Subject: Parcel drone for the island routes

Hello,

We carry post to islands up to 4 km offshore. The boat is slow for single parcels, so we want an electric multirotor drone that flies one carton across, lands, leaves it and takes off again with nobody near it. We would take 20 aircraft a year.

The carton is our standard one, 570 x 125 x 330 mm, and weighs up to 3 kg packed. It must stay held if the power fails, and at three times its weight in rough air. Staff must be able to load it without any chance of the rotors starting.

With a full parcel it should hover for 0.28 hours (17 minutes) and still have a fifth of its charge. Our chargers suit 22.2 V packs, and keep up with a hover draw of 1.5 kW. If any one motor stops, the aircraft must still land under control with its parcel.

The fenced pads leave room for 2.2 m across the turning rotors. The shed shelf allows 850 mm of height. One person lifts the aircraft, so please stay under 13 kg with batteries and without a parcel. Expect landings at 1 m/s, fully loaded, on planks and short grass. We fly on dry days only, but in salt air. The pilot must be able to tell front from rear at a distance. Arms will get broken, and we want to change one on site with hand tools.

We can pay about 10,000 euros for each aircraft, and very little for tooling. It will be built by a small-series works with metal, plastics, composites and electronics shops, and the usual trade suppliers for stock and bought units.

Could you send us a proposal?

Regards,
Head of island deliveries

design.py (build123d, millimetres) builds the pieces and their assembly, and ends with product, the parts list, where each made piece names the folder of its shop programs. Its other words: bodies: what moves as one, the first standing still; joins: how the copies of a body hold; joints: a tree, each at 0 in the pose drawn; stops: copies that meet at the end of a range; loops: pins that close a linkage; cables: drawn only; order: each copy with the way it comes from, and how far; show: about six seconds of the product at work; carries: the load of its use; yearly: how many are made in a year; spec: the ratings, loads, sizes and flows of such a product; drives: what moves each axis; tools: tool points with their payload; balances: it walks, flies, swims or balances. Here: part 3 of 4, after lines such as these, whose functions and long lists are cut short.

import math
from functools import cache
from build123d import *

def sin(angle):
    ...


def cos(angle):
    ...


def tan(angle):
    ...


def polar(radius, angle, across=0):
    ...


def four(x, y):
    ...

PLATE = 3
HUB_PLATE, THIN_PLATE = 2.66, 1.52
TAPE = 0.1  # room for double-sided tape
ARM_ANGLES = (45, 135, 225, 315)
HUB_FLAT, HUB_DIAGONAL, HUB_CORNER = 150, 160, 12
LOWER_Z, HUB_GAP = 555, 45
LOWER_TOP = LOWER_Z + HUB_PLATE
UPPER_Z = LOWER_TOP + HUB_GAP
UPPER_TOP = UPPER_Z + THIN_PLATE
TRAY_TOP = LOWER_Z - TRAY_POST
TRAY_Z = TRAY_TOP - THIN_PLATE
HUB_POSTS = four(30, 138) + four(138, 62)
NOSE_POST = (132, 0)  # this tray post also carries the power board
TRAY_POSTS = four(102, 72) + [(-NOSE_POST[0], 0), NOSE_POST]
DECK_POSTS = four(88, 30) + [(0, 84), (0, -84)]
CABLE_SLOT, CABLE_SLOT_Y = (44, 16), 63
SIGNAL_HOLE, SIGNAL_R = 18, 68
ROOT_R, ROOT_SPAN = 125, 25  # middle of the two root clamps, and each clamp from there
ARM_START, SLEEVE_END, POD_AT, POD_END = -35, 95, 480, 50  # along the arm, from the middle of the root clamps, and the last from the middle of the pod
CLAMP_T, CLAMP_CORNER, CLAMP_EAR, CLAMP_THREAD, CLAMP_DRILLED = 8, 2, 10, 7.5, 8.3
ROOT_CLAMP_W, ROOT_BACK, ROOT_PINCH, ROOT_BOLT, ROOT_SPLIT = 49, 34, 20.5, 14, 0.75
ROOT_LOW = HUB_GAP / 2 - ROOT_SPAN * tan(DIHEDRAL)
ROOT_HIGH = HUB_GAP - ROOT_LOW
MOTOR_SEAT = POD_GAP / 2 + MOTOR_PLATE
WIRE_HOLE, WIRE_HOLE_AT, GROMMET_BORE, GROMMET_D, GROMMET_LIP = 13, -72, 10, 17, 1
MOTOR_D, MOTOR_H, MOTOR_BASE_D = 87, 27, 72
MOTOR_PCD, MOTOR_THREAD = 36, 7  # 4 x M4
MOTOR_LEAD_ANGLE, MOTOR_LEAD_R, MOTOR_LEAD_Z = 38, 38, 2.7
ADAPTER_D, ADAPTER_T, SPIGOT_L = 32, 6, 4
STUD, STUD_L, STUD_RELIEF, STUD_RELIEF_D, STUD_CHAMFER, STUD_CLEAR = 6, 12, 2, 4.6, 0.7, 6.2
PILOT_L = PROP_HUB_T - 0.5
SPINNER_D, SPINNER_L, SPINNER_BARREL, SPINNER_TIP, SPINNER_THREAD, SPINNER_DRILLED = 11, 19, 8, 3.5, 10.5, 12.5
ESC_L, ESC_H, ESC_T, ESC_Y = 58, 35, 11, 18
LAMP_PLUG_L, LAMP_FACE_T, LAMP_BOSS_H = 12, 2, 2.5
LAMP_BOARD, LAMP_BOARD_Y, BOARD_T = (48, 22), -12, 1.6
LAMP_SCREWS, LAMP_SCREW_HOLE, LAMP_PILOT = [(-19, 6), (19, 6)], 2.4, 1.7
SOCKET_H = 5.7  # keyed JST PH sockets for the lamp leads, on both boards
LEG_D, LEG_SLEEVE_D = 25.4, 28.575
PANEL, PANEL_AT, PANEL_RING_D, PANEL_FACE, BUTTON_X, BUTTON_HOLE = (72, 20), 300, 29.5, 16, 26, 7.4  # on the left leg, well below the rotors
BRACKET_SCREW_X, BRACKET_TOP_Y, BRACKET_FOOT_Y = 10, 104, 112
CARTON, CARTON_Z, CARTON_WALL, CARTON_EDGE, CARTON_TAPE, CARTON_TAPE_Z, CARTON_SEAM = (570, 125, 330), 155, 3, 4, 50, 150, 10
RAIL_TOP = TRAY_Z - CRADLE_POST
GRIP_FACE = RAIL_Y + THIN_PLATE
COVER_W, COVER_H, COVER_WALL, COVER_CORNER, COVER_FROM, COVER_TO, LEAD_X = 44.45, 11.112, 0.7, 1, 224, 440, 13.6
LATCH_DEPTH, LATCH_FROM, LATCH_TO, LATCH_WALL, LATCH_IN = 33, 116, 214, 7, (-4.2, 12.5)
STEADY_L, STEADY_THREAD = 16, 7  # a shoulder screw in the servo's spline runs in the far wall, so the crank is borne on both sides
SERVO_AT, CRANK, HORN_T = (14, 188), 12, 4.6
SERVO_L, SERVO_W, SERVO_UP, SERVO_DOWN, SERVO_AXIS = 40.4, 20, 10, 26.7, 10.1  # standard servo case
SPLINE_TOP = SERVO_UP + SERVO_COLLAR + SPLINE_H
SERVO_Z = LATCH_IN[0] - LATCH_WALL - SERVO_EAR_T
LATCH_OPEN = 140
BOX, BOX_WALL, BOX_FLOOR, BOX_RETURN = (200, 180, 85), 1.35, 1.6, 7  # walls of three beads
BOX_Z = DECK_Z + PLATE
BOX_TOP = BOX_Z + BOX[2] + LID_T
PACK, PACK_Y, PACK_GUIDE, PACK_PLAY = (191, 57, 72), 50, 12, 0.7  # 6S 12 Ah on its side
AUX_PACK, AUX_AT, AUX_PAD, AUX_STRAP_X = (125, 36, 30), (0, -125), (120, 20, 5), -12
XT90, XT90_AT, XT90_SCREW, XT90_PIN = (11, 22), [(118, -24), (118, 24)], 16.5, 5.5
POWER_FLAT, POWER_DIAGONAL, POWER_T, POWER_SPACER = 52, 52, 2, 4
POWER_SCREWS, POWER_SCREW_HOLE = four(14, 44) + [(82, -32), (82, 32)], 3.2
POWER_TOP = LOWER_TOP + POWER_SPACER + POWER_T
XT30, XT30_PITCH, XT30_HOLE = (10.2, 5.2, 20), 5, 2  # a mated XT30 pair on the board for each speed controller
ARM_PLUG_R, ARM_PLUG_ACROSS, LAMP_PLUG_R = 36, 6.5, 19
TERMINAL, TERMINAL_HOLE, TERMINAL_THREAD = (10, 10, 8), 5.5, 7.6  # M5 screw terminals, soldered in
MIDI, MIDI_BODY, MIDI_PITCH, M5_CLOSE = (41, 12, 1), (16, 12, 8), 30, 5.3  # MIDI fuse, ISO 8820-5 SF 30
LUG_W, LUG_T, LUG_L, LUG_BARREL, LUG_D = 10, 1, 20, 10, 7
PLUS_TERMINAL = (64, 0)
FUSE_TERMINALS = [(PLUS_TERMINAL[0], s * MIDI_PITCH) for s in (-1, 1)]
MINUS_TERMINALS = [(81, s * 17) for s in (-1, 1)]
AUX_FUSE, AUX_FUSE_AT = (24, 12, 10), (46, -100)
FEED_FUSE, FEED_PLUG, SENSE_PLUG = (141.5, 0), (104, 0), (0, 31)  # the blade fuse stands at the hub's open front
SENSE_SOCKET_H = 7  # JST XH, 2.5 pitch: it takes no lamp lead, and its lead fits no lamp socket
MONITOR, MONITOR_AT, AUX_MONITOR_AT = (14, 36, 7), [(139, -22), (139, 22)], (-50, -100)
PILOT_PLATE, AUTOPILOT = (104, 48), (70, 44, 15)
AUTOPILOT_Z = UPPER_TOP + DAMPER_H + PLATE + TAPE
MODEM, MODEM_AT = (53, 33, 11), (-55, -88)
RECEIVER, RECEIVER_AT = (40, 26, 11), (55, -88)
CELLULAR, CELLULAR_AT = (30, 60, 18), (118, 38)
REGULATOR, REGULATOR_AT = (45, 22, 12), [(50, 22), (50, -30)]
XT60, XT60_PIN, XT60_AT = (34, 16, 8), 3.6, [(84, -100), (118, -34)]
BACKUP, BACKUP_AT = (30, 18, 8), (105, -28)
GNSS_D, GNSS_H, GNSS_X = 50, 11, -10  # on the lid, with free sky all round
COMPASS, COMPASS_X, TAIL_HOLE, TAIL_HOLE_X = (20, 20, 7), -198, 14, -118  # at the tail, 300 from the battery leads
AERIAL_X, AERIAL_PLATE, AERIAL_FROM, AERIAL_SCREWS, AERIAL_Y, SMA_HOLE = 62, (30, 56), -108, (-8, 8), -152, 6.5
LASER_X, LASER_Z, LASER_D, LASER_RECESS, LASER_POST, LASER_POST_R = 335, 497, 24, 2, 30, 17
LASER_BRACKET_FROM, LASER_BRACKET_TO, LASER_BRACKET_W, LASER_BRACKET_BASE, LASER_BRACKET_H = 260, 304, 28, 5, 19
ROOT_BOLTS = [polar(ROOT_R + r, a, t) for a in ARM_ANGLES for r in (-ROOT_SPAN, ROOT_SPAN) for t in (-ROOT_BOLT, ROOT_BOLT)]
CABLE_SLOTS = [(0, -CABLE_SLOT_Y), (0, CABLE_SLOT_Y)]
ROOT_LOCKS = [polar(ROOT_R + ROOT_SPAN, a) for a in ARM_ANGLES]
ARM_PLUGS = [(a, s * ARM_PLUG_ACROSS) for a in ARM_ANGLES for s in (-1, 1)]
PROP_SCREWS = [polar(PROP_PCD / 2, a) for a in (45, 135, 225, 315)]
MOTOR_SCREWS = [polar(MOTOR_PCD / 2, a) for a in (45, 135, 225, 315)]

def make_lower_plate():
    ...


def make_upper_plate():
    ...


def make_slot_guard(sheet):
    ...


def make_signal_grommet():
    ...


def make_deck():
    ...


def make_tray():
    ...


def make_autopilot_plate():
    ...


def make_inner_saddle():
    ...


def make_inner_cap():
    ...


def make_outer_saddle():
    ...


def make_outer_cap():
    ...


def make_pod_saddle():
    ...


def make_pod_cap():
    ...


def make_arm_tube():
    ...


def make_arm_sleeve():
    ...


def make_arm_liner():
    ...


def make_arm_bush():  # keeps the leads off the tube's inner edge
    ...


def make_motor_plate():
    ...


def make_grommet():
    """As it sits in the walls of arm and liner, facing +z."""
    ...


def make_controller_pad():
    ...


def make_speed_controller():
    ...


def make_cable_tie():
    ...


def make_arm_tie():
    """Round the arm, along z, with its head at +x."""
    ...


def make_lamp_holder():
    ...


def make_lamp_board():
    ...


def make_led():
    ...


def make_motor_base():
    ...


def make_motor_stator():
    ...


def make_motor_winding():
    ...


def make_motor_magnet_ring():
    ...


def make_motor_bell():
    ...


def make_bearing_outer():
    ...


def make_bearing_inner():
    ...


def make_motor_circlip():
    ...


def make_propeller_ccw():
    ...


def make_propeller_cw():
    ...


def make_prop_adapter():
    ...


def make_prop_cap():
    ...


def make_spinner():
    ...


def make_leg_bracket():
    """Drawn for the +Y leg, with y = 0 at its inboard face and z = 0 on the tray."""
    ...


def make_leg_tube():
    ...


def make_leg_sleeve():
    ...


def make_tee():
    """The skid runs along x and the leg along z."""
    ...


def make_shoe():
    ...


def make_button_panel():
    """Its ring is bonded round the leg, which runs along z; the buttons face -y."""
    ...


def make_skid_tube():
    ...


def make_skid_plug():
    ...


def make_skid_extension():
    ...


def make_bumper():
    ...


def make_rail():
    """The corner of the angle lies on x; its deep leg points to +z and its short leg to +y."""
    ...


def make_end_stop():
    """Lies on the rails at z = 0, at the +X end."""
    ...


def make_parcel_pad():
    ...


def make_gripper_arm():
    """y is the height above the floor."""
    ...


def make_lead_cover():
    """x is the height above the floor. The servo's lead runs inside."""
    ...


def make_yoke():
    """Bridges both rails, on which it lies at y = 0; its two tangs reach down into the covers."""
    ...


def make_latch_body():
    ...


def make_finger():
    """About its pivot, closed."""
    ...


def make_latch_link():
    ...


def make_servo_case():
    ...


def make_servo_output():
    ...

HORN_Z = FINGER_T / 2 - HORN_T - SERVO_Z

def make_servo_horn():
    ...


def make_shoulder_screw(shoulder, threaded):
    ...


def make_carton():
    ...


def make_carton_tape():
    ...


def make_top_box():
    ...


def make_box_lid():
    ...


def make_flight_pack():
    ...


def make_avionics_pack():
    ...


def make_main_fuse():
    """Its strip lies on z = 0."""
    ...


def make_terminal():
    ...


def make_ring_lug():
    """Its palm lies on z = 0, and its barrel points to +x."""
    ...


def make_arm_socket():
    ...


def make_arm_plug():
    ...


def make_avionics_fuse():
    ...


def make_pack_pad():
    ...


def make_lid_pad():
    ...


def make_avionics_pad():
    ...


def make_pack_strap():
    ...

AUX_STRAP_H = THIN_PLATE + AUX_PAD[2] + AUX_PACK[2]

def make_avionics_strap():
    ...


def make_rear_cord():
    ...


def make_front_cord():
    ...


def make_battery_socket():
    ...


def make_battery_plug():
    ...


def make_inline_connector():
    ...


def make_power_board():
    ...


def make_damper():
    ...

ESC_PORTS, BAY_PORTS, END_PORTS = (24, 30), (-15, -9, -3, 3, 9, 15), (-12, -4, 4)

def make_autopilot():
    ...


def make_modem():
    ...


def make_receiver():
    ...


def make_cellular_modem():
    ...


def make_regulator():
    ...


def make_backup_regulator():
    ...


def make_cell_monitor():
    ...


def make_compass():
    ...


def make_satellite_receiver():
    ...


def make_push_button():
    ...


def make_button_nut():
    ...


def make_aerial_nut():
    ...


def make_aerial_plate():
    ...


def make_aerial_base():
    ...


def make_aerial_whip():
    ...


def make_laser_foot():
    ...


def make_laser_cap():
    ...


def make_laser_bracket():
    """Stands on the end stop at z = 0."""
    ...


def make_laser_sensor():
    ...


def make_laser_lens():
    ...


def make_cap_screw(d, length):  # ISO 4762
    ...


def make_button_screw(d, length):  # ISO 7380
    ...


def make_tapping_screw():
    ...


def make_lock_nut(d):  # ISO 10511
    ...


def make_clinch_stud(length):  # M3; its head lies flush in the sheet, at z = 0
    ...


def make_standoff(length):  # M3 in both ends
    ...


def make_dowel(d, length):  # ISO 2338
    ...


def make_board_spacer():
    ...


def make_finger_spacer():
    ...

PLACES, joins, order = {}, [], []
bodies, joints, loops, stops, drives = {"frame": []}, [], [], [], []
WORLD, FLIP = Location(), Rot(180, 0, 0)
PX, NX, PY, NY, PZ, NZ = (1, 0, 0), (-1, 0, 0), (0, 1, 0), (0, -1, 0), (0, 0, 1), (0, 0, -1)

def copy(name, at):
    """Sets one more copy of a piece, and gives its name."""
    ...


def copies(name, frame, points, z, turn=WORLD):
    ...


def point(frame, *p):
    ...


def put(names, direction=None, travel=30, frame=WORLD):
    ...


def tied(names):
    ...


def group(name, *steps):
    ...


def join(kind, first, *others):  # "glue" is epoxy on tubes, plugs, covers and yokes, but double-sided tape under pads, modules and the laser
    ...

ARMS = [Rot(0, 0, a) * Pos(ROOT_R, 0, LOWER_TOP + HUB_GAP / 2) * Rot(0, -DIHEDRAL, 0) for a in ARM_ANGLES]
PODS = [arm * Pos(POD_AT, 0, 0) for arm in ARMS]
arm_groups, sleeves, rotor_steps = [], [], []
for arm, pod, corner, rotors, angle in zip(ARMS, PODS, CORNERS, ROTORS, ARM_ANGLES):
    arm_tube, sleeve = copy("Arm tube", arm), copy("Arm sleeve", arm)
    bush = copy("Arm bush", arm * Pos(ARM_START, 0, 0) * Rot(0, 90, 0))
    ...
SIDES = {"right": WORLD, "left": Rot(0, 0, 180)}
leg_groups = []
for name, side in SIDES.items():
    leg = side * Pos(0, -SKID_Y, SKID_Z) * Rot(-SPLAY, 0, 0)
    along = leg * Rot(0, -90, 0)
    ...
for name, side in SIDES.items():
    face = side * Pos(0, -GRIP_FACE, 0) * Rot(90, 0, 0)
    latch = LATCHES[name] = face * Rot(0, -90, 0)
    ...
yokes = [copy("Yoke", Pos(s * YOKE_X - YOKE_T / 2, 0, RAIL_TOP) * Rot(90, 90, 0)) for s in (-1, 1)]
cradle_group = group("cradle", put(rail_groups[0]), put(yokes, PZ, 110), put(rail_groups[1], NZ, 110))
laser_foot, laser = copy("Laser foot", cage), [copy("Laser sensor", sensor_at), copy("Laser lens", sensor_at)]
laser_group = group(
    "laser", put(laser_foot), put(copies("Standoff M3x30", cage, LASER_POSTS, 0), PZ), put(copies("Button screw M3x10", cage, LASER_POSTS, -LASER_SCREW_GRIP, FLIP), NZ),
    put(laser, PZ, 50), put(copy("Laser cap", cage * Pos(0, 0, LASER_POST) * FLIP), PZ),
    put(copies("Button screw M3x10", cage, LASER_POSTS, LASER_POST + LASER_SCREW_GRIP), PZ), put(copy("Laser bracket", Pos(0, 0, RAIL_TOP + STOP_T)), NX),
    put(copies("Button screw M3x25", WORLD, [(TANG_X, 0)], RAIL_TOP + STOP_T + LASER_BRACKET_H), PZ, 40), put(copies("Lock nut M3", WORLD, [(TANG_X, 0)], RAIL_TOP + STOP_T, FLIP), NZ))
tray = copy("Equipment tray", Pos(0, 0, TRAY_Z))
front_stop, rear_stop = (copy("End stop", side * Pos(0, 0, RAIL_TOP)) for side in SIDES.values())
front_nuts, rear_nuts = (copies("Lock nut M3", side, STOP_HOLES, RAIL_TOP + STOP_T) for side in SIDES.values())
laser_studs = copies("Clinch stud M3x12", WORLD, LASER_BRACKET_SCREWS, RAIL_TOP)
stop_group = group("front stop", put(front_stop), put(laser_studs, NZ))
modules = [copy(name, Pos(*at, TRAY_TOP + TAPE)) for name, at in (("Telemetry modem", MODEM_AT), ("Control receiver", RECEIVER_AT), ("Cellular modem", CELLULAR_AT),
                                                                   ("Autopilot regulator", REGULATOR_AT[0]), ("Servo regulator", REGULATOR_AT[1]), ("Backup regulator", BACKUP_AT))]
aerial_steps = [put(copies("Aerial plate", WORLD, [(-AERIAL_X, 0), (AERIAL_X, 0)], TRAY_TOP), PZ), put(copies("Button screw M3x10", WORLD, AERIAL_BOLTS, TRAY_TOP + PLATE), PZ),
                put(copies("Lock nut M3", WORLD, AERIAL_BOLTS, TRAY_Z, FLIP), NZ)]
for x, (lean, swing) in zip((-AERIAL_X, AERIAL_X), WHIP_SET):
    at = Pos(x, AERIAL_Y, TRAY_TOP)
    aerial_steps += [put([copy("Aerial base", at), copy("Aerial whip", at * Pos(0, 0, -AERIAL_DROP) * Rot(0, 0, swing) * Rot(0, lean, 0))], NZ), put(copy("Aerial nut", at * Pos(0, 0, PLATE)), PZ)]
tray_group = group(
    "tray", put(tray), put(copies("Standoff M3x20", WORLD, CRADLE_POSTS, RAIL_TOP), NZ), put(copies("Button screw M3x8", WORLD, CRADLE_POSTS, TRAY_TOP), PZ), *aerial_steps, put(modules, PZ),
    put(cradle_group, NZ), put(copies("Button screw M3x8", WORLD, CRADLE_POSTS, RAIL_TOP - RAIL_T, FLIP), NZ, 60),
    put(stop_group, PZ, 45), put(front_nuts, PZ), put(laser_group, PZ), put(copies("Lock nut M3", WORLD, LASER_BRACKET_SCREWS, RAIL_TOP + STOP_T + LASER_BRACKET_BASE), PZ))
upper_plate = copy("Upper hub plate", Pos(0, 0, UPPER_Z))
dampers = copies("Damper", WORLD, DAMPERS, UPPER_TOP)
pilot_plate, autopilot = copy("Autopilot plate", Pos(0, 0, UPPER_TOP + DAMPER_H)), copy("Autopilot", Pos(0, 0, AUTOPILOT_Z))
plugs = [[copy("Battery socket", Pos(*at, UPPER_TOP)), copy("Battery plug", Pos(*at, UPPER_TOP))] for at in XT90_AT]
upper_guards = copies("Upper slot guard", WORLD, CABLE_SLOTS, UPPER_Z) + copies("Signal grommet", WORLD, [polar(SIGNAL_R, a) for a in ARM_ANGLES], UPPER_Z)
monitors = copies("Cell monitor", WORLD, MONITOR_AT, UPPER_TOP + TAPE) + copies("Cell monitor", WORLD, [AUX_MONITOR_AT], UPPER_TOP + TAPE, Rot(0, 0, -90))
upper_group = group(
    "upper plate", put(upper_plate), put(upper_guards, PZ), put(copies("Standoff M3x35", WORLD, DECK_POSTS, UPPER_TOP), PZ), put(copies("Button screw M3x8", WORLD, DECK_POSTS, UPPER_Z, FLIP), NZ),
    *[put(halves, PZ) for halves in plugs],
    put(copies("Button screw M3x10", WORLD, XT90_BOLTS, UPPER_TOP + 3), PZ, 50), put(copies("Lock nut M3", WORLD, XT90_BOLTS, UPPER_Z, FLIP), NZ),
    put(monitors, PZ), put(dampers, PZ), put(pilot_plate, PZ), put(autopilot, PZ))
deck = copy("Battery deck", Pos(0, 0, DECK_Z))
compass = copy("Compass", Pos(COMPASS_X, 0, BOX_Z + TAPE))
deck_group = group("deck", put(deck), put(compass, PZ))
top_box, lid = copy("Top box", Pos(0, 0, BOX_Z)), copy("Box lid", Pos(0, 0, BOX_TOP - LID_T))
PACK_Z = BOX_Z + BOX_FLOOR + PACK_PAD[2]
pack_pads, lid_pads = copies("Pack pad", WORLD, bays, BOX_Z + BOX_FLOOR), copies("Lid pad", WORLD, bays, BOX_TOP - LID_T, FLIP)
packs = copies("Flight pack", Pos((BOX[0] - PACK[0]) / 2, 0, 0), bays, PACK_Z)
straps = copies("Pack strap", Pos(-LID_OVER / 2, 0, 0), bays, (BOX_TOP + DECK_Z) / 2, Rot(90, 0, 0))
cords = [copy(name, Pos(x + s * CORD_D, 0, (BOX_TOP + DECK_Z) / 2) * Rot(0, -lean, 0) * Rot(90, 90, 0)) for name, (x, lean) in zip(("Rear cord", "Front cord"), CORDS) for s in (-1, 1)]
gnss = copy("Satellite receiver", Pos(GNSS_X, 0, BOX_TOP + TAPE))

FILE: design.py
lid_group = group("lid", put(lid), put(lid_pads, NZ), put(gnss, PZ))
aux_pad, aux_pack = copy("Avionics pad", Pos(AUX_AT[0], AUX_AT[1] + 3, UPPER_TOP)), copy("Avionics pack", Pos(*AUX_AT, UPPER_TOP + AUX_PAD[2]))
aux_strap = copy("Avionics strap", Pos(AUX_STRAP_X, AUX_AT[1], UPPER_Z + AUX_STRAP_H / 2) * Rot(90, 90, 0))
aux_plug = copy("Avionics connector", Pos(*XT60_AT[0], UPPER_TOP + TAPE + XT60[1] / 2) * Rot(90, 0, 0) * Pos(0, 0, -XT60[2] / 2))
aux_fuse = copy("Avionics fuse", Pos(*AUX_FUSE_AT, UPPER_TOP + TAPE))
join("glue", upper_plate, aux_pad, aux_plug, aux_fuse)
join("tie", aux_strap, aux_pack)  # hook and loop

# ---- Hub
lower_plate, feed_plug = copy("Lower hub plate", Pos(0, 0, LOWER_Z)), copy("Feed connector", Pos(*XT60_AT[1], LOWER_Z - TAPE) * FLIP)
join("glue", lower_plate, feed_plug)
power_board = copy("Power board", Pos(0, 0, POWER_TOP - POWER_T))
terminals = copies("Board terminal", WORLD, [PLUS_TERMINAL] + FUSE_TERMINALS + MINUS_TERMINALS, POWER_TOP)
arm_sockets, arm_plugs = ([copy(name, Rot(0, 0, angle) * Pos(ARM_PLUG_R, across, POWER_TOP)) for angle, across in ARM_PLUGS] for name in ("Arm socket", "Arm plug"))
join("solder", power_board, *terminals, *arm_sockets)
for halves in zip(arm_sockets, arm_plugs):
    join("press", *halves)  # held by their sprung contacts and pulled by hand
power_group = group("power board", put(power_board), put(terminals + arm_sockets, PZ))
# Both fuses share the plus terminal, the left one on top; so the right lug lies over its fuse and the left lug under it
TERMINAL_TOP = POWER_TOP + TERMINAL[2]
LUGS = [(*FUSE_TERMINALS[0], TERMINAL_TOP + MIDI[2]), (*FUSE_TERMINALS[1], TERMINAL_TOP)] + [(*at, TERMINAL_TOP) for at in MINUS_TERMINALS]
lugs = [copy("Ring lug", Pos(*at)) for at in LUGS]
fuses = [copy("Main fuse", Pos(x, y / 2, TERMINAL_TOP + k * MIDI[2]) * Rot(0, 0, 90)) for k, (x, y) in enumerate(FUSE_TERMINALS)]
terminal_screws = copies("Button screw M5x8", WORLD, [PLUS_TERMINAL] + FUSE_TERMINALS, TERMINAL_TOP + MIDI[2] + LUG_T) + copies("Button screw M5x8", WORLD, MINUS_TERMINALS, TERMINAL_TOP + LUG_T)
# The lugs hang on the battery sockets' leads; they come in from the open front, and are bolted through the upper plate's window
main_steps = [put(fuses[0], PZ, 60), {"put": lugs, "path": [[0, 0, 6], [90, 0, 0]]}, put(fuses[1], PZ, 60), put(terminal_screws, PZ, 60)]
lower_halves, upper_halves, root_screws = [], [], []
for angle, sleeve in zip(ARM_ANGLES, sleeves):
    below, above = Rot(0, 0, angle) * Pos(ROOT_R, 0, LOWER_TOP), Rot(0, 0, angle) * Pos(ROOT_R, 0, UPPER_Z) * Rot(0, 180, 0)
    lower_halves += [copy("Inner saddle", below * Pos(-ROOT_SPAN, 0, 0)), copy("Outer saddle", below * Pos(ROOT_SPAN, 0, 0))]
    upper_halves += [copy("Inner cap", above * Pos(ROOT_SPAN, 0, 0)), copy("Outer cap", above * Pos(-ROOT_SPAN, 0, 0))]
    join("clamp", sleeve, *lower_halves[-2:], *upper_halves[-2:])
    for x, seat_z in ((-ROOT_SPAN, ROOT_LOW), (ROOT_SPAN, ROOT_HIGH)):
        root_screws += copies("Cap screw M3x20", below, [(x, -ROOT_PINCH), (x, ROOT_PINCH)], seat_z + ROOT_SPLIT + CLAMP_EAR)
# With its lock screw out, its pinch screws slack and its plugs pulled, an arm slides out of the closed hub
root_locks = copies("Cap screw M3x16", WORLD, ROOT_LOCKS, LOWER_Z, FLIP)
carton, carton_tape = copy("Carton", Pos(0, 0, CARTON_Z)), copy("Carton tape", Pos(0, 0, CARTON_Z + CARTON_TAPE_Z))
join("glue", carton_tape, carton)
bodies["parcel"] = [carton, carton_tape]
OPEN = {f"{name} latch": LATCH_OPEN for name in SIDES}
# The carton has no guide: it lies on the two fingers, between rails and end stops, and falls when they open
joints.append({"name": "parcel", "type": "slide", "on": "frame", "moves": "parcel", "at": [0, 0, CARTON_Z], "axis": NZ, "range": [0, CARTON_Z], "after": OPEN, "comes_out": True, "holds_by": "load"})
parcel_group = group("parcel", put(carton), {"put": [carton_tape], "in_place": "wound"})

# Screws in tapped metal, and the spinners, take medium thread locker, which isn't listed
order += [
    put(lower_plate), put(copies("Lower slot guard", WORLD, CABLE_SLOTS, LOWER_Z), PZ),
    put(copies("Standoff M3x45", WORLD, HUB_POSTS, LOWER_TOP), PZ), put(copies("Button screw M3x8", WORLD, HUB_POSTS, LOWER_Z, FLIP), NZ),
    put(copies("Standoff M3x40", WORLD, TRAY_POSTS, TRAY_TOP), NZ), put(copies("Button screw M3x8", WORLD, TRAY_POSTS[:-1], LOWER_TOP), PZ, 60),
    put(copies("Board spacer", WORLD, POWER_SCREWS + [NOSE_POST], LOWER_TOP), PZ), put(power_group, PZ, 60),
    put(copies("Button screw M3x14", WORLD, POWER_SCREWS + [NOSE_POST], POWER_TOP), PZ, 60), put(copies("Lock nut M3", WORLD, POWER_SCREWS, LOWER_Z, FLIP), NZ, 60), put(feed_plug, NZ, 60),
    *[put(leg, NZ, 60) for leg in leg_groups], put(copies("Button screw M4x10", WORLD, four(BRACKET_SCREW_X, BRACKET_TOP_Y), LOWER_TOP), PZ, 60),
    put(lower_halves, PZ, 60), put(copies("Cap screw M3x8", WORLD, ROOT_BOLTS, LOWER_Z, FLIP), NZ, 60),
    *[put(arm, PZ, 80) for arm in arm_groups], put(root_locks, NZ, 60), put(arm_plugs, PZ), put(upper_halves, PZ, 60), put(root_screws, PZ, 60), put(upper_group, PZ, 60),
    put(copies("Cap screw M3x8", WORLD, ROOT_BOLTS, UPPER_TOP), PZ, 60), put(copies("Button screw M3x8", WORLD, HUB_POSTS, UPPER_TOP), PZ, 60), *main_steps,
    put(tray_group, NZ, 560), put(copies("Button screw M3x8", WORLD, TRAY_POSTS, TRAY_Z, FLIP), NZ), put(copies("Button screw M4x10", WORLD, four(BRACKET_SCREW_X, BRACKET_FOOT_Y), TRAY_Z, FLIP), NZ),
    put([aux_pad, aux_plug, aux_fuse], PZ, 60), put(aux_pack, PZ, 60), tied([aux_strap]),
    put(deck_group, PZ, 60), put(copies("Button screw M3x8", WORLD, DECK_POSTS, BOX_Z), PZ), put(top_box, PZ), put(pack_pads, PZ, 100), put(packs, PZ, 100), put(lid_group, PZ),
    tied(straps), tied(cords), *rotor_steps,
    put(parcel_group, NX, 600), put(rear_stop, PZ, 45), put(rear_nuts, PZ),  # in use both end stops stay on, and the carton goes up from below with the latches open
]

# ======================================================================== Wiring
# Rails
#   22.2 V: two 6S 12 Ah packs in parallel, 70 A in hover, 200 A peak; from each a 10 AWG pair through an XT90-S plug to ring lugs on the power board, plus by a 100 A MIDI fuse.
#   5 V, 0.5 A: converter on the power board, behind a resettable fuse of its own, for the four lamp boards (50 mA each).
#   5.3 V, 5 A: autopilot regulator, behind the board's 5 A blade fuse; first input of the autopilot, which feeds radios, sensors and cell monitors.
#   11.1 V: the separate 3S pack, through a 10 A fuse, to the two regulators below.
#   5.1 V, 3 A: backup regulator; second input of the autopilot. It lies under the first, and takes over when that fails or is unplugged.
#   6 V, 8 A: servo regulator; it feeds only the servo rail, which is isolated from both inputs.
# Loads
#   8 motors, 25 A peak: three 16 AWG phases from a 40 A controller each, whose shunt limits it to 25 A and reports the current, so the autopilot counts the charge.
#     A 14 AWG pair from an XT30 plug and a signal and telemetry lead reach each controller through the arm. They have no brake and no encoder: the controller senses back EMF.
#   2 servos, 2.6 A stall, with their own driver and potentiometer: a flat three-core lead each from the autopilot's servo rail.
#   Laser, satellite receiver, compass and three radios: one multicore lead each, with supply and return, to an autopilot port. The bus voltage sense goes to another.
#     On the power board each kind of lead has a plug series of its own: XT30 for controllers, JST VH for the avionics feed, PH for lamps, XH for the sense lead.
#   3 cell monitors: each pack's balance and thermistor lead plugs into one. No pack is cut off in flight: a low or hot cell makes the autopilot land.
#   Arming button: autopilot's safety input. It enables the eight rotor outputs only, which the pilot then starts by radio.
#     The stop is by radio too, through the autopilot's separate output processor; a controller stops when its signal ends, and the plugs cut the power.
#   Load button: three seconds after a press, both latches open or shut; it works only while the rotors are locked out, and bus sense and first autopilot input are both dead.
#     After a drop the autopilot shuts both latches by itself, at 1 m of height by the laser.
#     A parcel is loaded on the 3S pack alone, with both flight packs unplugged.
# The bullet plugs at each controller, the plugs on the thin leads, and the ties and tape that hold leads down aren't drawn
# A twisted pair or a multicore lead is drawn as one cable
cables = []
RED, DARK, YELLOW = "#d3222a rubber", "black rubber", "#d8b020 rubber"
MAIN_D, ARM_WIRE_D, PHASE_D, SUPPLY_D, MULTI_D, SIGNAL_D, FLAT_D = 5.5, 3.2, 2.4, 2, 2.4, 1.5, 1.3


def wire(d, finish, *corners):
    """A lead through these corners, each rounded to a little over three diameters."""
    spots = [Vector(*c) for c in corners]
    ways = [(b - a).normalized() for a, b in zip(spots, spots[1:])]
    through = [(spots[0], ways[0])]
    for corner, before, after in zip(spots[1:], ways, ways[1:]):
        back = max(3.1 * d * tan(before.get_angle(after) / 2), d)
        through += [(corner - before * back, before), (corner + after * back, after)]
    through.append((spots[-1], ways[-1]))
    cables.append({"d": d, "finish": finish, "through": [["frame", [round(v, 2) for v in p], [round(v, 4) for v in w]] for p, w in through]})


def pair(apart, *corners, d=SUPPLY_D):
    """A red and a black supply lead side by side."""
    for side, finish in ((0.5, RED), (-0.5, DARK)):
        wire(d, finish, *[Vector(*c) + Vector(*apart) * side for c in corners])


PORT_Y, PORT_Z, BAY_Z = AUTOPILOT[1] / 2 - 2, AUTOPILOT_Z + AUTOPILOT[2] / 2, TRAY_TOP + TAPE + REGULATOR[2] / 2
for arm, pod, angle in zip(ARMS, PODS, ARM_ANGLES):
    spoke, sx, sy = Rot(0, 0, angle), math.copysign(1, cos(angle)), math.copysign(1, sin(angle))
    for s, side in ((1, pod), (-1, pod * FLIP)):
        end, lead_z = ESC_L / 2 - 1, MOTOR_SEAT + MOTOR_LEAD_Z
        for k in (-1, 0, 1):
            start, bend = (polar(MOTOR_LEAD_R + r, MOTOR_LEAD_ANGLE, 3.2 * k) for r in (0, 13))
            wire(PHASE_D, DARK, *[point(side, *p) for p in ((*start, lead_z), (*bend, lead_z), (*bend, 9 * k), (end, ESC_Y + ESC_T / 2, 9 * k))])

        def inward(z, start_z):
            return [point(pod, x, s * y, h) for x, y, h in ((-end, 25.5, start_z), (WIRE_HOLE_AT + 2, 27, z), (WIRE_HOLE_AT - 1, 2, z), (WIRE_HOLE_AT - 30, ARM_PLUG_ACROSS, z))]

        for level, height, finish in ((1, 15, RED), (-1, 13, DARK)):
            radius, plug_top = ARM_PLUG_R - level * XT30_PITCH / 2, POWER_TOP + XT30[2]
            wire(ARM_WIRE_D, "#5a1414 rubber" if finish == RED else finish, *inward(2.6 * level, 11 * level), point(arm, ARM_START - 4, s * ARM_PLUG_ACROSS, 3.5 * level),
                 point(spoke, radius, s * ARM_PLUG_ACROSS, plug_top + height), point(spoke, radius, s * ARM_PLUG_ACROSS, plug_top))
        port = sx * ESC_PORTS[s * sx * sy < 0]
        wire(SIGNAL_D, "#8a8a84 rubber", *inward(0, 0), point(arm, ARM_START, 2 * s, 1), point(spoke, SIGNAL_R, 2 * s, POWER_TOP + 14), point(spoke, SIGNAL_R, 2 * s, PORT_Z),
             (port, sy * (PORT_Y + 14), PORT_Z), (port, sy * PORT_Y, PORT_Z))
    lamp_z = LAMP_BOARD_Y + LAMP_SCREWS[0][1]
    pair(point(spoke, 0, 2, 0), point(pod, POD_END + LAMP_FACE_T + LAMP_BOSS_H - SOCKET_H, 0, lamp_z), point(arm, ARM_START, 0, lamp_z), point(spoke, LAMP_PLUG_R, 0, POWER_TOP + 24),
         point(spoke, LAMP_PLUG_R, 0, POWER_TOP + SOCKET_H), d=FLAT_D)

MONITOR_Z = UPPER_TOP + TAPE + MONITOR[2] / 2
PACK_FACE, PACK_LEAD_Z, PLUG_TOP, SOCKET_FOOT = BOX[0] / 2, PACK_Z + PACK[2] - 14, UPPER_TOP + 32, UPPER_TOP - 9
for s, (x, y), plus_lug, minus_lug, (watch_x, watch_y) in zip((-1, 1), XT90_AT, LUGS[:2], LUGS[2:], MONITOR_AT):
    plus, minus, outer, inner = y + s * XT90_PIN, y - s * XT90_PIN, s * (PACK_Y + 19), s * (PACK_Y - 19)
    loop = [(x + 2, outer, PACK_LEAD_Z), (x + 2, plus, PACK_LEAD_Z - 6)] if s < 0 else [(x + 22, outer, PACK_LEAD_Z), (x + 22, outer, PLUG_TOP + 22), (x, plus, PLUG_TOP + 20)]
    wire(MAIN_D, RED, (PACK_FACE, outer, PACK_LEAD_Z), *loop, (x, plus, PLUG_TOP))
    wire(MAIN_D, DARK, (PACK_FACE, inner, PACK_LEAD_Z - 20), (x, minus, PACK_LEAD_Z - 20), (x, minus, PLUG_TOP))
    for finish, pin, (lug_x, lug_y, lug_z) in ((RED, plus, plus_lug), (DARK, minus, minus_lug)):
        wire(MAIN_D, finish, (x, pin, SOCKET_FOOT), (x, pin, lug_z + LUG_D / 2), (lug_x + LUG_L - 1, lug_y, lug_z + LUG_D / 2))
    balance_y, balance_z = s * (PACK_Y + 24), PACK_Z + 8
    wire(MULTI_D, "white rubber", (PACK_FACE, balance_y, balance_z), (x, balance_y, balance_z), (watch_x - 6, balance_y - 2 * s, MONITOR_Z + 16), (watch_x, s * 54, MONITOR_Z),
         (watch_x, watch_y + s * (MONITOR[1] / 2 - 2), MONITOR_Z))
    wire(SIGNAL_D, DARK, (watch_x - MONITOR[0] / 2 + 2, watch_y - s * 12, MONITOR_Z), (watch_x - 12, watch_y - s * 12, MONITOR_Z + 1), (x + 2, s * 4, MONITOR_Z + 8), (60, s * 4, PORT_Z),
         (AUTOPILOT[0] / 2 - 2, s * 4, PORT_Z))


def from_port(x, y, *rest):
    """From an autopilot port, through the slots in both hub plates."""
    return (x, math.copysign(PORT_Y, y), PORT_Z), (x, y, PORT_Z), *rest


(aux_x, aux_y), (feed_x, feed_y) = XT60_AT
(reg_x, main_y), (_, servo_y) = REGULATOR_AT
half, reg_in, reg_out = XT60[0] / 2, reg_x + REGULATOR[0] / 2 - 2, reg_x - REGULATOR[0] / 2 + 2
aux_z, feed_z, slot, under = UPPER_TOP + XT60[1] / 2, LOWER_Z - XT60[2] / 2, CABLE_SLOT_Y, LOWER_Z - 18
pair((0, 2.4, 0), (*FEED_PLUG, POWER_TOP), (*FEED_PLUG, UPPER_Z - 12), (HUB_FLAT - 22, -10, UPPER_Z - 14), (HUB_FLAT + 8, feed_y, UPPER_Z - 18), (HUB_FLAT + 8, feed_y, feed_z),
     (feed_x + half, feed_y, feed_z))
pair((0, 2.4, 0), (feed_x - half, feed_y, feed_z), (88, feed_y, feed_z), (88, main_y - 5, BAY_Z), (reg_in, main_y - 5, BAY_Z))
pair((0, 0, -2.4), (AUX_PACK[0] / 2, AUX_AT[1], aux_z + 14), (aux_x + half + 12, AUX_AT[1], aux_z + 14), (aux_x + half + 12, aux_y, aux_z + 2), (aux_x + half, aux_y, aux_z + 2))
fuse_in, fuse_out = (AUX_FUSE_AT[0] + s * AUX_FUSE[0] / 2 for s in (1, -1))
wire(SUPPLY_D, RED, (aux_x - half, aux_y, aux_z - XT60_PIN), (fuse_in, aux_y, aux_z - XT60_PIN))
for start, z, apart, finish in ((fuse_out, aux_z - XT60_PIN, 1.2, RED), (aux_x - half, aux_z + XT60_PIN, -1.2, DARK)):
    x, y = 16 + apart, servo_y - 5 + apart
    wire(SUPPLY_D, finish, (start, aux_y, z), (fuse_out - 8, aux_y, z), (x, -slot, z), (x, -slot, BAY_Z), (x, y, BAY_Z), (reg_out, y, BAY_Z))
for core, finish in ((1, RED), (-1, DARK)):
    wire(SIGNAL_D, finish, *from_port(9 + core, slot, (9 + core, slot, BAY_Z), (9 + core, main_y + 5 + core, BAY_Z), (reg_out, main_y + 5 + core, BAY_Z)))
    wire(SIGNAL_D, finish, *from_port(9 + core, -slot, (9 + core, -slot, under), (9 + core, servo_y + 5 - core, under), (9 + core, servo_y + 5 - core, BAY_Z), (reg_out, servo_y + 5 - core, BAY_Z)))
backup_x, backup_y, backup_z = BACKUP_AT[0] - BACKUP[0] / 2 + 2, BACKUP_AT[1], TRAY_TOP + TAPE + BACKUP[2] / 2
pair((0, 2, 0), (reg_in, servo_y - 5, BAY_Z), (backup_x, backup_y - 4, backup_z), d=SIGNAL_D)
for core, finish in ((1, RED), (-1, DARK)):
    wire(SIGNAL_D, finish, *from_port(-15 + core, slot, (-15 + core, slot, backup_z), (-15 + core, core - 6, backup_z), (80 + core, core - 6, backup_z),
                                      (80 + core, backup_y + 4 + core, backup_z), (backup_x, backup_y + 4 + core, backup_z)))
(watch_x, watch_y), aux_end, aux_side = AUX_MONITOR_AT, AUX_PACK[0] / 2, AUX_AT[1] - AUX_PACK[1] / 2 - 4
aux_top = UPPER_TOP + AUX_PAD[2] + AUX_PACK[2] - 6
wire(SIGNAL_D, YELLOW, (aux_end, aux_side + 11, aux_top), (aux_end + 8, aux_side + 11, aux_top), (aux_end + 8, aux_side, aux_top), (10, aux_side, MONITOR_Z + 4), (-aux_end - 14, aux_side, MONITOR_Z + 2),
     (-aux_end - 14, watch_y, MONITOR_Z), (watch_x - MONITOR[1] / 2 + 2, watch_y, MONITOR_Z))
wire(SIGNAL_D, DARK, (watch_x - 12, watch_y + MONITOR[0] / 2 - 2, MONITOR_Z), (watch_x - 12, watch_y + 13, MONITOR_Z + 1), (watch_x - 12, -60, PORT_Z), (watch_x - 12, END_PORTS[0], PORT_Z),
     (2 - AUTOPILOT[0] / 2, END_PORTS[0], PORT_Z))
wire(SIGNAL_D, YELLOW, *from_port(-9, slot, (-9, slot, UPPER_Z - 12), (*SENSE_PLUG, UPPER_Z - 12), (*SENSE_PLUG, POWER_TOP + SENSE_SOCKET_H)))
wire(MULTI_D, DARK, *from_port(15, slot, (15, slot, under), (80, CELLULAR_AT[1] + 6, TRAY_TOP + 9), (CELLULAR_AT[0] - CELLULAR[0] / 2 + 2, CELLULAR_AT[1] + 6, TRAY_TOP + 9)))
radio_z = TRAY_TOP + TAPE + MODEM[2] / 2
for port, (x, y), size, socket, aerial in ((-9, MODEM_AT, MODEM, 15, -AERIAL_X), (-3, RECEIVER_AT, RECEIVER, -12, AERIAL_X)):
    wire(MULTI_D, "#2a4fb0 rubber", *from_port(port, 4 - slot, (port, 4 - slot, under + 6), (x + socket, -55, under + 4), (x + socket, -55, radio_z), (x + socket, y + size[1] / 2 - 2, radio_z)))
    wire(SIGNAL_D, "white rubber", (aerial, y - size[1] / 2 + 2, radio_z), (aerial, AERIAL_Y + 30, radio_z), (aerial, AERIAL_Y + 14, under), (aerial, AERIAL_Y, under), (aerial, AERIAL_Y, TRAY_TOP + PLATE + 4))
laser_port = [(LASER_X + x, y, LASER_Z + 26) for x, y in (polar(r, 240) for r in (30, LASER_D / 2))]
wire(MULTI_D, "#8a3fb0 rubber", *from_port(-15, -slot, (-15, -slot, under - 5), (-15, -8, under - 5), (HUB_FLAT, -10, under - 5), (LASER_BRACKET_FROM, -22, TRAY_Z), *laser_port))
pilot_end = 2 - AUTOPILOT[0] / 2
gnss_z, compass_z = BOX_TOP + GNSS_H - 4.5, BOX_Z + TAPE + COMPASS[2] / 2
wire(MULTI_D, DARK, (pilot_end, END_PORTS[2], PORT_Z), (TAIL_HOLE_X + 2, 3, PORT_Z), (TAIL_HOLE_X + 2, 3, gnss_z), (GNSS_X - GNSS_D / 2, 0, gnss_z))
wire(SIGNAL_D, DARK, (pilot_end, END_PORTS[1], PORT_Z), (TAIL_HOLE_X, -2, PORT_Z), (TAIL_HOLE_X, -2, compass_z), (COMPASS_X + COMPASS[0] / 2 - 2, 0, compass_z))
for s in (-1, 1):  # both buttons, up the inner side of the left leg
    behind, x = LEG_D / 2 + 3, 3 - s
    wire(SIGNAL_D, DARK, *from_port(x, slot - 4, (x, slot - 4, RAIL_TOP + 8), (x, GRIP_FACE + 20, RAIL_TOP + 6), point(PANEL_PLACE, s * 2, behind, 170), point(PANEL_PLACE, s * 2, behind, 40),
                                    point(PANEL_PLACE, s * BUTTON_X, behind, 0), point(PANEL_PLACE, s * BUTTON_X, PLATE + 10 - PANEL_FACE, 0)))
for side in SIDES.values():
    inside, servo_y, servo_x = -GRIP_FACE - COVER_H / 2, -GRIP_FACE - SERVO_AT[0], SERVO_DOWN - SERVO_Z - 4
    way_down = from_port(3, -slot - 3, (3, -slot - 3, under), (LEAD_X - 4, inside, RAIL_TOP + 4), (LEAD_X, inside, COVER_TO + 10), (LEAD_X, inside, LATCH_TO + 2),
                         (servo_x, servo_y, LATCH_TO - 2), (servo_x, servo_y, SERVO_AT[1] + SERVO_AXIS))
    for core, finish in ((-1, DARK), (0, RED), (1, "white rubber")):
        wire(FLAT_D, finish, *[point(side, px + core * FLAT_D, py, pz) for px, py, pz in way_down])

if __name__ == "__main__":
    assembly = Compound(children=[
        *[at * make_lower_plate() for at in PLACES["Lower hub plate"]],  # Lower hub plate
        *[at * make_upper_plate() for at in PLACES["Upper hub plate"]],  # Upper hub plate
        *[at * make_deck() for at in PLACES["Battery deck"]],  # Battery deck
        *[at * make_tray() for at in PLACES["Equipment tray"]],  # Equipment tray
        *[at * make_autopilot_plate() for at in PLACES["Autopilot plate"]],  # Autopilot plate
        *[at * make_motor_plate() for at in PLACES["Motor plate"]],  # Motor plate
        *[at * make_gripper_arm() for at in PLACES["Gripper arm"]],  # Gripper arm
        *[at * make_aerial_plate() for at in PLACES["Aerial plate"]],  # Aerial plate
        *[at * make_inner_saddle() for at in PLACES["Inner saddle"]],  # Inner saddle
        *[at * make_inner_cap() for at in PLACES["Inner cap"]],  # Inner cap
        *[at * make_outer_saddle() for at in PLACES["Outer saddle"]],  # Outer saddle
        *[at * make_outer_cap() for at in PLACES["Outer cap"]],  # Outer cap
        *[at * make_pod_saddle() for at in PLACES["Pod saddle"]],  # Pod saddle
        *[at * make_pod_cap() for at in PLACES["Pod cap"]],  # Pod cap
        *[at * make_arm_tube() for at in PLACES["Arm tube"]],  # Arm tube
        *[at * make_arm_sleeve() for at in PLACES["Arm sleeve"]],  # Arm sleeve
        *[at * make_arm_liner() for at in PLACES["Arm liner"]],  # Arm liner
        *[at * make_arm_bush() for at in PLACES["Arm bush"]],  # Arm bush
        *[at * make_prop_adapter() for at in PLACES["Propeller adapter"]],  # Propeller adapter
        *[at * make_prop_cap() for at in PLACES["Propeller cap"]],  # Propeller cap
        *[at * make_spinner() for at in PLACES["Spinner"]],  # Spinner
        *[at * make_controller_pad() for at in PLACES["Controller pad"]],  # Controller pad
        *[at * make_lamp_holder() for at in PLACES["Lamp holder"]],  # Lamp holder
        *[at * make_lamp_board() for at in PLACES["Lamp board"]],  # Lamp board
        *[at * make_power_board() for at in PLACES["Power board"]],  # Power board
        *[at * make_leg_bracket() for at in PLACES["Leg bracket"]],  # Leg bracket
        *[at * make_leg_tube() for at in PLACES["Leg tube"]],  # Leg tube
        *[at * make_leg_sleeve() for at in PLACES["Leg sleeve"]],  # Leg sleeve
        *[at * make_tee() for at in PLACES["Tee"]],  # Tee
        *[at * make_shoe() for at in PLACES["Shoe"]],  # Shoe
        *[at * make_button_panel() for at in PLACES["Button panel"]],  # Button panel
        *[at * make_skid_tube() for at in PLACES["Skid tube"]],  # Skid tube
        *[at * make_skid_plug() for at in PLACES["Skid plug"]],  # Skid plug
        *[at * make_skid_extension() for at in PLACES["Red skid extension"]],  # Red skid extension
        *[at * make_skid_extension() for at in PLACES["Black skid extension"]],  # Black skid extension
        *[at * make_bumper() for at in PLACES["Red bumper"]],  # Red bumper
        *[at * make_bumper() for at in PLACES["Black bumper"]],  # Black bumper
        *[at * make_rail() for at in PLACES["Rail"]],  # Rail
        *[at * make_end_stop() for at in PLACES["End stop"]],  # End stop
        *[at * make_parcel_pad() for at in PLACES["Parcel pad"]],  # Parcel pad
        *[at * make_lead_cover() for at in PLACES["Lead cover"]],  # Lead cover
        *[at * make_yoke() for at in PLACES["Yoke"]],  # Yoke
        *[at * make_latch_body() for at in PLACES["Latch body"]],  # Latch body
        *[at * make_finger() for at in PLACES["Finger"]],  # Finger
        *[at * make_latch_link() for at in PLACES["Latch link"]],  # Latch link
        *[at * make_top_box() for at in PLACES["Top box"]],  # Top box
        *[at * make_box_lid() for at in PLACES["Box lid"]],  # Box lid
        *[at * make_pack_pad() for at in PLACES["Pack pad"]],  # Pack pad
        *[at * make_lid_pad() for at in PLACES["Lid pad"]],  # Lid pad
        *[at * make_avionics_pad() for at in PLACES["Avionics pad"]],  # Avionics pad
        *[at * make_laser_foot() for at in PLACES["Laser foot"]],  # Laser foot
        *[at * make_laser_cap() for at in PLACES["Laser cap"]],  # Laser cap
        *[at * make_laser_bracket() for at in PLACES["Laser bracket"]],  # Laser bracket
        *[at * make_motor_base() for at in PLACES["Motor base"]],  # Motor base
        *[at * make_motor_stator() for at in PLACES["Motor stator"]],  # Motor stator
        *[at * make_motor_winding() for at in PLACES["Motor winding"]],  # Motor winding
        *[at * make_motor_magnet_ring() for at in PLACES["Motor magnet ring"]],  # Motor magnet ring
        *[at * make_motor_bell() for at in PLACES["Motor bell"]],  # Motor bell
        *[at * make_bearing_outer() for at in PLACES["Motor bearing outer ring"]],  # Motor bearing outer ring
        *[at * make_bearing_inner() for at in PLACES["Motor bearing inner ring"]],  # Motor bearing inner ring
        *[at * make_motor_circlip() for at in PLACES["Motor circlip"]],  # Motor circlip
        *[at * make_propeller_ccw() for at in PLACES["Propeller CCW"]],  # Propeller CCW
        *[at * make_propeller_cw() for at in PLACES["Propeller CW"]],  # Propeller CW
        *[at * make_speed_controller() for at in PLACES["Speed controller"]],  # Speed controller
        *[at * make_cable_tie() for at in PLACES["Cable tie"]],  # Cable tie
        *[at * make_arm_tie() for at in PLACES["Arm tie"]],  # Arm tie
        *[at * make_grommet() for at in PLACES["Grommet"]],  # Grommet
        *[at * make_slot_guard(HUB_PLATE) for at in PLACES["Lower slot guard"]],  # Lower slot guard
        *[at * make_slot_guard(THIN_PLATE) for at in PLACES["Upper slot guard"]],  # Upper slot guard
        *[at * make_signal_grommet() for at in PLACES["Signal grommet"]],  # Signal grommet
        *[at * make_led() for at in PLACES["Green LED"]],  # Green LED
        *[at * make_led() for at in PLACES["Red LED"]],  # Red LED
        *[at * make_servo_case() for at in PLACES["Servo case"]],  # Servo case
        *[at * make_servo_output() for at in PLACES["Servo output"]],  # Servo output
        *[at * make_servo_horn() for at in PLACES["Servo horn"]],  # Servo horn
        *[at * make_shoulder_screw(5, 4.5) for at in PLACES["Shoulder screw"]],  # Shoulder screw
        *[at * make_shoulder_screw(STEADY_L, STEADY_THREAD) for at in PLACES["Steady screw"]],  # Steady screw
        *[at * make_finger_spacer() for at in PLACES["Finger spacer"]],  # Finger spacer
        *[at * make_board_spacer() for at in PLACES["Board spacer"]],  # Board spacer
        *[at * make_flight_pack() for at in PLACES["Flight pack"]],  # Flight pack
        *[at * make_avionics_pack() for at in PLACES["Avionics pack"]],  # Avionics pack
        *[at * make_main_fuse() for at in PLACES["Main fuse"]],  # Main fuse
        *[at * make_terminal() for at in PLACES["Board terminal"]],  # Board terminal
        *[at * make_ring_lug() for at in PLACES["Ring lug"]],  # Ring lug
        *[at * make_arm_socket() for at in PLACES["Arm socket"]],  # Arm socket
        *[at * make_arm_plug() for at in PLACES["Arm plug"]],  # Arm plug
        *[at * make_avionics_fuse() for at in PLACES["Avionics fuse"]],  # Avionics fuse
        *[at * make_pack_strap() for at in PLACES["Pack strap"]],  # Pack strap
        *[at * make_avionics_strap() for at in PLACES["Avionics strap"]],  # Avionics strap
        *[at * make_rear_cord() for at in PLACES["Rear cord"]],  # Rear cord
        *[at * make_front_cord() for at in PLACES["Front cord"]],  # Front cord
        *[at * make_battery_socket() for at in PLACES["Battery socket"]],  # Battery socket
        *[at * make_battery_plug() for at in PLACES["Battery plug"]],  # Battery plug
        *[at * make_inline_connector() for at in PLACES["Avionics connector"]],  # Avionics connector
        *[at * make_inline_connector() for at in PLACES["Feed connector"]],  # Feed connector
        *[at * make_damper() for at in PLACES["Damper"]],  # Damper
        *[at * make_autopilot() for at in PLACES["Autopilot"]],  # Autopilot
        *[at * make_modem() for at in PLACES["Telemetry modem"]],  # Telemetry modem
        *[at * make_receiver() for at in PLACES["Control receiver"]],  # Control receiver
        *[at * make_cellular_modem() for at in PLACES["Cellular modem"]],  # Cellular modem
        *[at * make_regulator() for at in PLACES["Autopilot regulator"]],  # Autopilot regulator
        *[at * make_regulator() for at in PLACES["Servo regulator"]],  # Servo regulator
        *[at * make_backup_regulator() for at in PLACES["Backup regulator"]],  # Backup regulator
        *[at * make_cell_monitor() for at in PLACES["Cell monitor"]],  # Cell monitor
        *[at * make_compass() for at in PLACES["Compass"]],  # Compass
        *[at * make_satellite_receiver() for at in PLACES["Satellite receiver"]],  # Satellite receiver
        *[at * make_push_button() for at in PLACES["Arming button"]],  # Arming button
        *[at * make_push_button() for at in PLACES["Load button"]],  # Load button
        *[at * make_button_nut() for at in PLACES["Button nut"]],  # Button nut
        *[at * make_aerial_base() for at in PLACES["Aerial base"]],  # Aerial base
        *[at * make_aerial_whip() for at in PLACES["Aerial whip"]],  # Aerial whip
        *[at * make_aerial_nut() for at in PLACES["Aerial nut"]],  # Aerial nut
        *[at * make_laser_sensor() for at in PLACES["Laser sensor"]],  # Laser sensor
        *[at * make_laser_lens() for at in PLACES["Laser lens"]],  # Laser lens
        *[at * make_carton() for at in PLACES["Carton"]],  # Carton
        *[at * make_carton_tape() for at in PLACES["Carton tape"]],  # Carton tape
        *[at * make_standoff(20) for at in PLACES["Standoff M3x20"]],  # Standoff M3x20
        *[at * make_standoff(30) for at in PLACES["Standoff M3x30"]],  # Standoff M3x30
        *[at * make_standoff(35) for at in PLACES["Standoff M3x35"]],  # Standoff M3x35
        *[at * make_standoff(40) for at in PLACES["Standoff M3x40"]],  # Standoff M3x40
        *[at * make_standoff(45) for at in PLACES["Standoff M3x45"]],  # Standoff M3x45
        *[at * make_cap_screw(4, 8) for at in PLACES["Cap screw M4x8"]],  # Cap screw M4x8
        *[at * make_cap_screw(3, 16) for at in PLACES["Cap screw M3x16"]],  # Cap screw M3x16
        *[at * make_cap_screw(3, 8) for at in PLACES["Cap screw M3x8"]],  # Cap screw M3x8
        *[at * make_cap_screw(3, 20) for at in PLACES["Cap screw M3x20"]],  # Cap screw M3x20
        *[at * make_cap_screw(3, 25) for at in PLACES["Cap screw M3x25"]],  # Cap screw M3x25
        *[at * make_cap_screw(4, 25) for at in PLACES["Cap screw M4x25"]],  # Cap screw M4x25
        *[at * make_button_screw(3, 25) for at in PLACES["Button screw M3x25"]],  # Button screw M3x25
        *[at * make_button_screw(3, 10) for at in PLACES["Button screw M3x10"]],  # Button screw M3x10
        *[at * make_button_screw(3, 6) for at in PLACES["Button screw M3x6"]],  # Button screw M3x6
        *[at * make_cap_screw(3, 40) for at in PLACES["Cap screw M3x40"]],  # Cap screw M3x40
        *[at * make_button_screw(3, 8) for at in PLACES["Button screw M3x8"]],  # Button screw M3x8
        *[at * make_button_screw(3, 14) for at in PLACES["Button screw M3x14"]],  # Button screw M3x14
        *[at * make_button_screw(4, 10) for at in PLACES["Button screw M4x10"]],  # Button screw M4x10

        *[at * make_button_screw(5, 8) for at in PLACES["Button screw M5x8"]],  # Button screw M5x8
        *[at * make_lock_nut(3) for at in PLACES["Lock nut M3"]],  # Lock nut M3
        *[at * make_lock_nut(4) for at in PLACES["Lock nut M4"]],  # Lock nut M4
        *[at * make_dowel(3, 8) for at in PLACES["Dowel 3x8"]],  # Dowel 3x8
        *[at * make_dowel(5, 30) for at in PLACES["Dowel 5x30"]],  # Dowel 5x30
        *[at * make_dowel(3, 14) for at in PLACES["Dowel 3x14"]],  # Dowel 3x14
        *[at * make_clinch_stud(8) for at in PLACES["Clinch stud M3x8"]],  # Clinch stud M3x8
        *[at * make_clinch_stud(12) for at in PLACES["Clinch stud M3x12"]],  # Clinch stud M3x12
        *[at * make_tapping_screw() for at in PLACES["Tapping screw"]],  # Tapping screw
    ])


def made(folder, material, finish, **more):
    return {"folder": folder, "material": material, "finish": finish, **more}


def bought(name, material, finish, grams, **more):
    return {"bought": name, "material": material, "finish": finish, "grams": grams, **more}


def thread(d, pitch, start, end, male=False):
    return {"male": male, "d": d, "pitch": pitch, "from": list(start), "to": list(end)}


def standoff(length):
    return bought(f"hexagon standoff M3 x {length}, female-female, 5.5 across flats, aluminium", "aluminium", "aluminium", round(0.065 * length, 1),
                  threads=[thread(3, 0.5, (0, 0, 0), (0, 0, 8)), thread(3, 0.5, (0, 0, length), (0, 0, length - 8))])


def push_button(finish):
    return bought("momentary push button, 7 mm, 24 V 1 A", "PA6", finish, 3, threads=[thread(7, 0.75, (0, 0, 4), (0, 0, -PLATE), male=True)])


LAMINATE, ALLOY, STRONG_ALLOY, SHEET = "phenolic laminate", "aluminium 6061-T6", "aluminium 7075-T6", "aluminium 5052-H32"
CARBON, BLACK = "#17181a plastic", "black anodised"
MOTOR = "brushless outrunner motor 7808, 87 x 27, 170 KV, 36 slots, 42 poles, 22.2 V 25 A"
SERVO = "hobby servo standard 60 g, digital, metal gears, 180 deg, 2 N m, with 12 mm aluminium arm"
PLUG = "XT90-S anti-spark connector pair, panel mount, 90 A, 120 A peak"
ARM_PLUG = "XT30U connector pair, board to wire, 20 A, 40 A peak"
AERIAL = "swivel whip aerial on an SMA bulkhead"
LASER = "laser range sensor with forward and downward beams, 40 m, 5 V 0.3 A"
STUD_TOP = ADAPTER_T + PILOT_L + STUD_L

product = {
    "name": "Coaxial X8 parcel drone",
    "yearly": 20,
    "pieces": {
        "Lower hub plate": made("lower_plate", STRONG_ALLOY, BLACK),
        "Upper hub plate": made("upper_plate", STRONG_ALLOY, BLACK),
        "Battery deck": made("deck", LAMINATE, CARBON),
        "Equipment tray": made("tray", STRONG_ALLOY, BLACK),
        "Autopilot plate": made("autopilot_plate", LAMINATE, CARBON),
        "Motor plate": made("motor_plate", ALLOY, BLACK),
        "Gripper arm": made("gripper_arm", STRONG_ALLOY, BLACK),
        "Aerial plate": made("aerial_plate", LAMINATE, "#b79b70 plastic"),
        "Inner saddle": made("inner_saddle", ALLOY, BLACK),
        "Inner cap": made("inner_cap", ALLOY, BLACK),
        "Outer saddle": made("outer_saddle", ALLOY, BLACK),
        "Outer cap": made("outer_cap", ALLOY, BLACK),
        "Pod saddle": made("pod_saddle", ALLOY, BLACK),
        "Pod cap": made("pod_cap", ALLOY, BLACK),
        "Arm tube": made("arm_tube", STRONG_ALLOY, BLACK),
        "Arm liner": made("arm_liner", ALLOY, "aluminium"),
        "Arm sleeve": made("arm_sleeve", ALLOY, BLACK),
        "Arm bush": made("arm_bush", "PA12", "black plastic"),
        "Propeller adapter": made("prop_adapter", ALLOY, BLACK, threads=[thread(STUD, 1, (0, 0, STUD_TOP), (0, 0, STUD_TOP - STUD_L + STUD_RELIEF), male=True)]),
        "Propeller cap": made("prop_cap", ALLOY, BLACK),
        "Spinner": made("spinner", ALLOY, BLACK, threads=[thread(STUD, 1, (0, 0, 0), (0, 0, SPINNER_THREAD))]),
        "Controller pad": made("controller_pad", "foam", "black foam"),
        "Lamp holder": made("lamp_holder", "PA12", "black plastic"),
        "Lamp board": made("lamp_board", "FR4", "black plastic"),  # its circuit lists green LEDs; the two rear boards take red ones
        "Power board": made("power_board", "FR4", "green plastic"),
        "Leg bracket": made("leg_bracket", ALLOY, BLACK),
        "Leg tube": made("leg_tube", STRONG_ALLOY, BLACK),
        "Leg sleeve": made("leg_sleeve", ALLOY, BLACK),
        "Tee": made("tee", "PA12", "black plastic"),
        "Shoe": made("shoe", "rubber EPDM", "black rubber"),
        "Button panel": made("button_panel", "PA12", "black plastic"),
        "Skid tube": made("skid_tube", STRONG_ALLOY, BLACK),
        "Skid plug": made("skid_plug", ALLOY, BLACK),
        "Red skid extension": made("skid_extension", STRONG_ALLOY, "#b0142c anodised"),
        "Black skid extension": made("skid_extension", STRONG_ALLOY, BLACK),
        "Red bumper": made("bumper", "rubber EPDM", "#a81c24 rubber"),
        "Black bumper": made("bumper", "rubber EPDM", "#35342f rubber"),
        "Rail": made("rail", ALLOY, "aluminium"),
        "End stop": made("end_stop", SHEET, "aluminium"),
        "Parcel pad": made("parcel_pad", "foam", "black foam"),
        "Lead cover": made("lead_cover", ALLOY, "#dfe0e4 paint"),
        "Yoke": made("yoke", STRONG_ALLOY, BLACK),
        "Latch body": made("latch_body", ALLOY, "aluminium"),
        "Finger": made("finger", ALLOY, "gold anodised"),
        "Latch link": made("latch_link", ALLOY, "aluminium"),
        "Top box": made("top_box", "ASA", "#d4d6ce plastic"),
        "Box lid": made("box_lid", "ASA", "#e4e4dc plastic"),
        "Pack pad": made("pack_pad", "foam", "black foam"),
        "Lid pad": made("lid_pad", "foam", "black foam"),
        "Avionics pad": made("avionics_pad", "foam", "black foam"),
        "Laser foot": made("laser_foot", "PA12", "#c9c6c2 plastic"),
        "Laser cap": made("laser_cap", "PA12", "#e2e2e6 plastic"),
        "Laser bracket": made("laser_bracket", "PA12", "black plastic"),
        # The motor is bought whole; its parts are drawn without balls, cages or single laminations
        "Motor base": bought(MOTOR, "aluminium 7075", BLACK, 32, threads=[thread(4, 0.7, (x, y, 0), (x, y, MOTOR_THREAD)) for x, y in MOTOR_SCREWS]),
        "Motor stator": bought(MOTOR, "silicon steel", "steel", 62),
        "Motor winding": bought(MOTOR, "copper", "copper", 48),
        "Motor magnet ring": bought(MOTOR, "steel and neodymium", "black paint", 52),
        "Motor bell": bought(MOTOR, "aluminium 7075", BLACK, 31, threads=[thread(3, 0.5, (x, y, MOTOR_H), (x, y, MOTOR_H - 5.5)) for x, y in PROP_SCREWS]),
        "Motor bearing outer ring": bought(MOTOR, "bearing steel", "steel", 4.5),
        "Motor bearing inner ring": bought(MOTOR, "bearing steel", "steel", 2.5),
        "Motor circlip": bought(MOTOR, "spring steel", "blackened steel", 0.6),
        "Propeller CCW": bought("carbon propeller 28 x 9.2 inch, anticlockwise", "carbon fibre", "#1d1a19 plastic", 88),
        "Propeller CW": bought("carbon propeller 28 x 9.2 inch, clockwise", "carbon fibre", "#1d1a19 plastic", 88),
        "Speed controller": bought("brushless speed controller 40 A, 6S, opto input, with current limit and telemetry", "circuit board in a sleeve", "white plastic", 32),
        "Cable tie": bought("nylon tie wrap, 2.5 wide, drawn round a block", "PA6", "black plastic", 0.6),
        "Arm tie": bought("nylon tie wrap, 2.5 wide, drawn round a tube", "PA6", "black plastic", 0.3),
        "Grommet": bought("soft edge grommet, 10 bore, for tube walls", "rubber", "black rubber", 0.5),
        "Lower slot guard": bought("soft edge strip for 2 to 3 mm sheet, 100 long", "rubber", "black rubber", 0.8),
        "Upper slot guard": bought("soft edge strip for 1.5 mm sheet, 100 long", "rubber", "black rubber", 0.7),
        "Signal grommet": bought("soft edge grommet, 16 bore, for 1.5 mm sheet", "rubber", "black rubber", 0.4),
        "Green LED": bought("LED 8 mm, green, 20 mA", "epoxy", "#6dff8a plastic", 0.6),
        "Red LED": bought("LED 8 mm, red, 20 mA", "epoxy", "#ff3048 plastic", 0.6),
        "Servo case": bought(SERVO, "PA6-GF30", "black plastic", 58.8),
        "Servo output": bought(SERVO, "brass", "brass", 1.2, threads=[thread(3, 0.5, (0, 0, SPLINE_TOP), (0, 0, SPLINE_TOP - STEADY_THREAD))]),
        "Servo horn": bought(SERVO, "aluminium", "aluminium", 2, threads=[thread(3, 0.5, (-CRANK, 0, HORN_Z + HORN_T), (-CRANK, 0, HORN_Z))]),
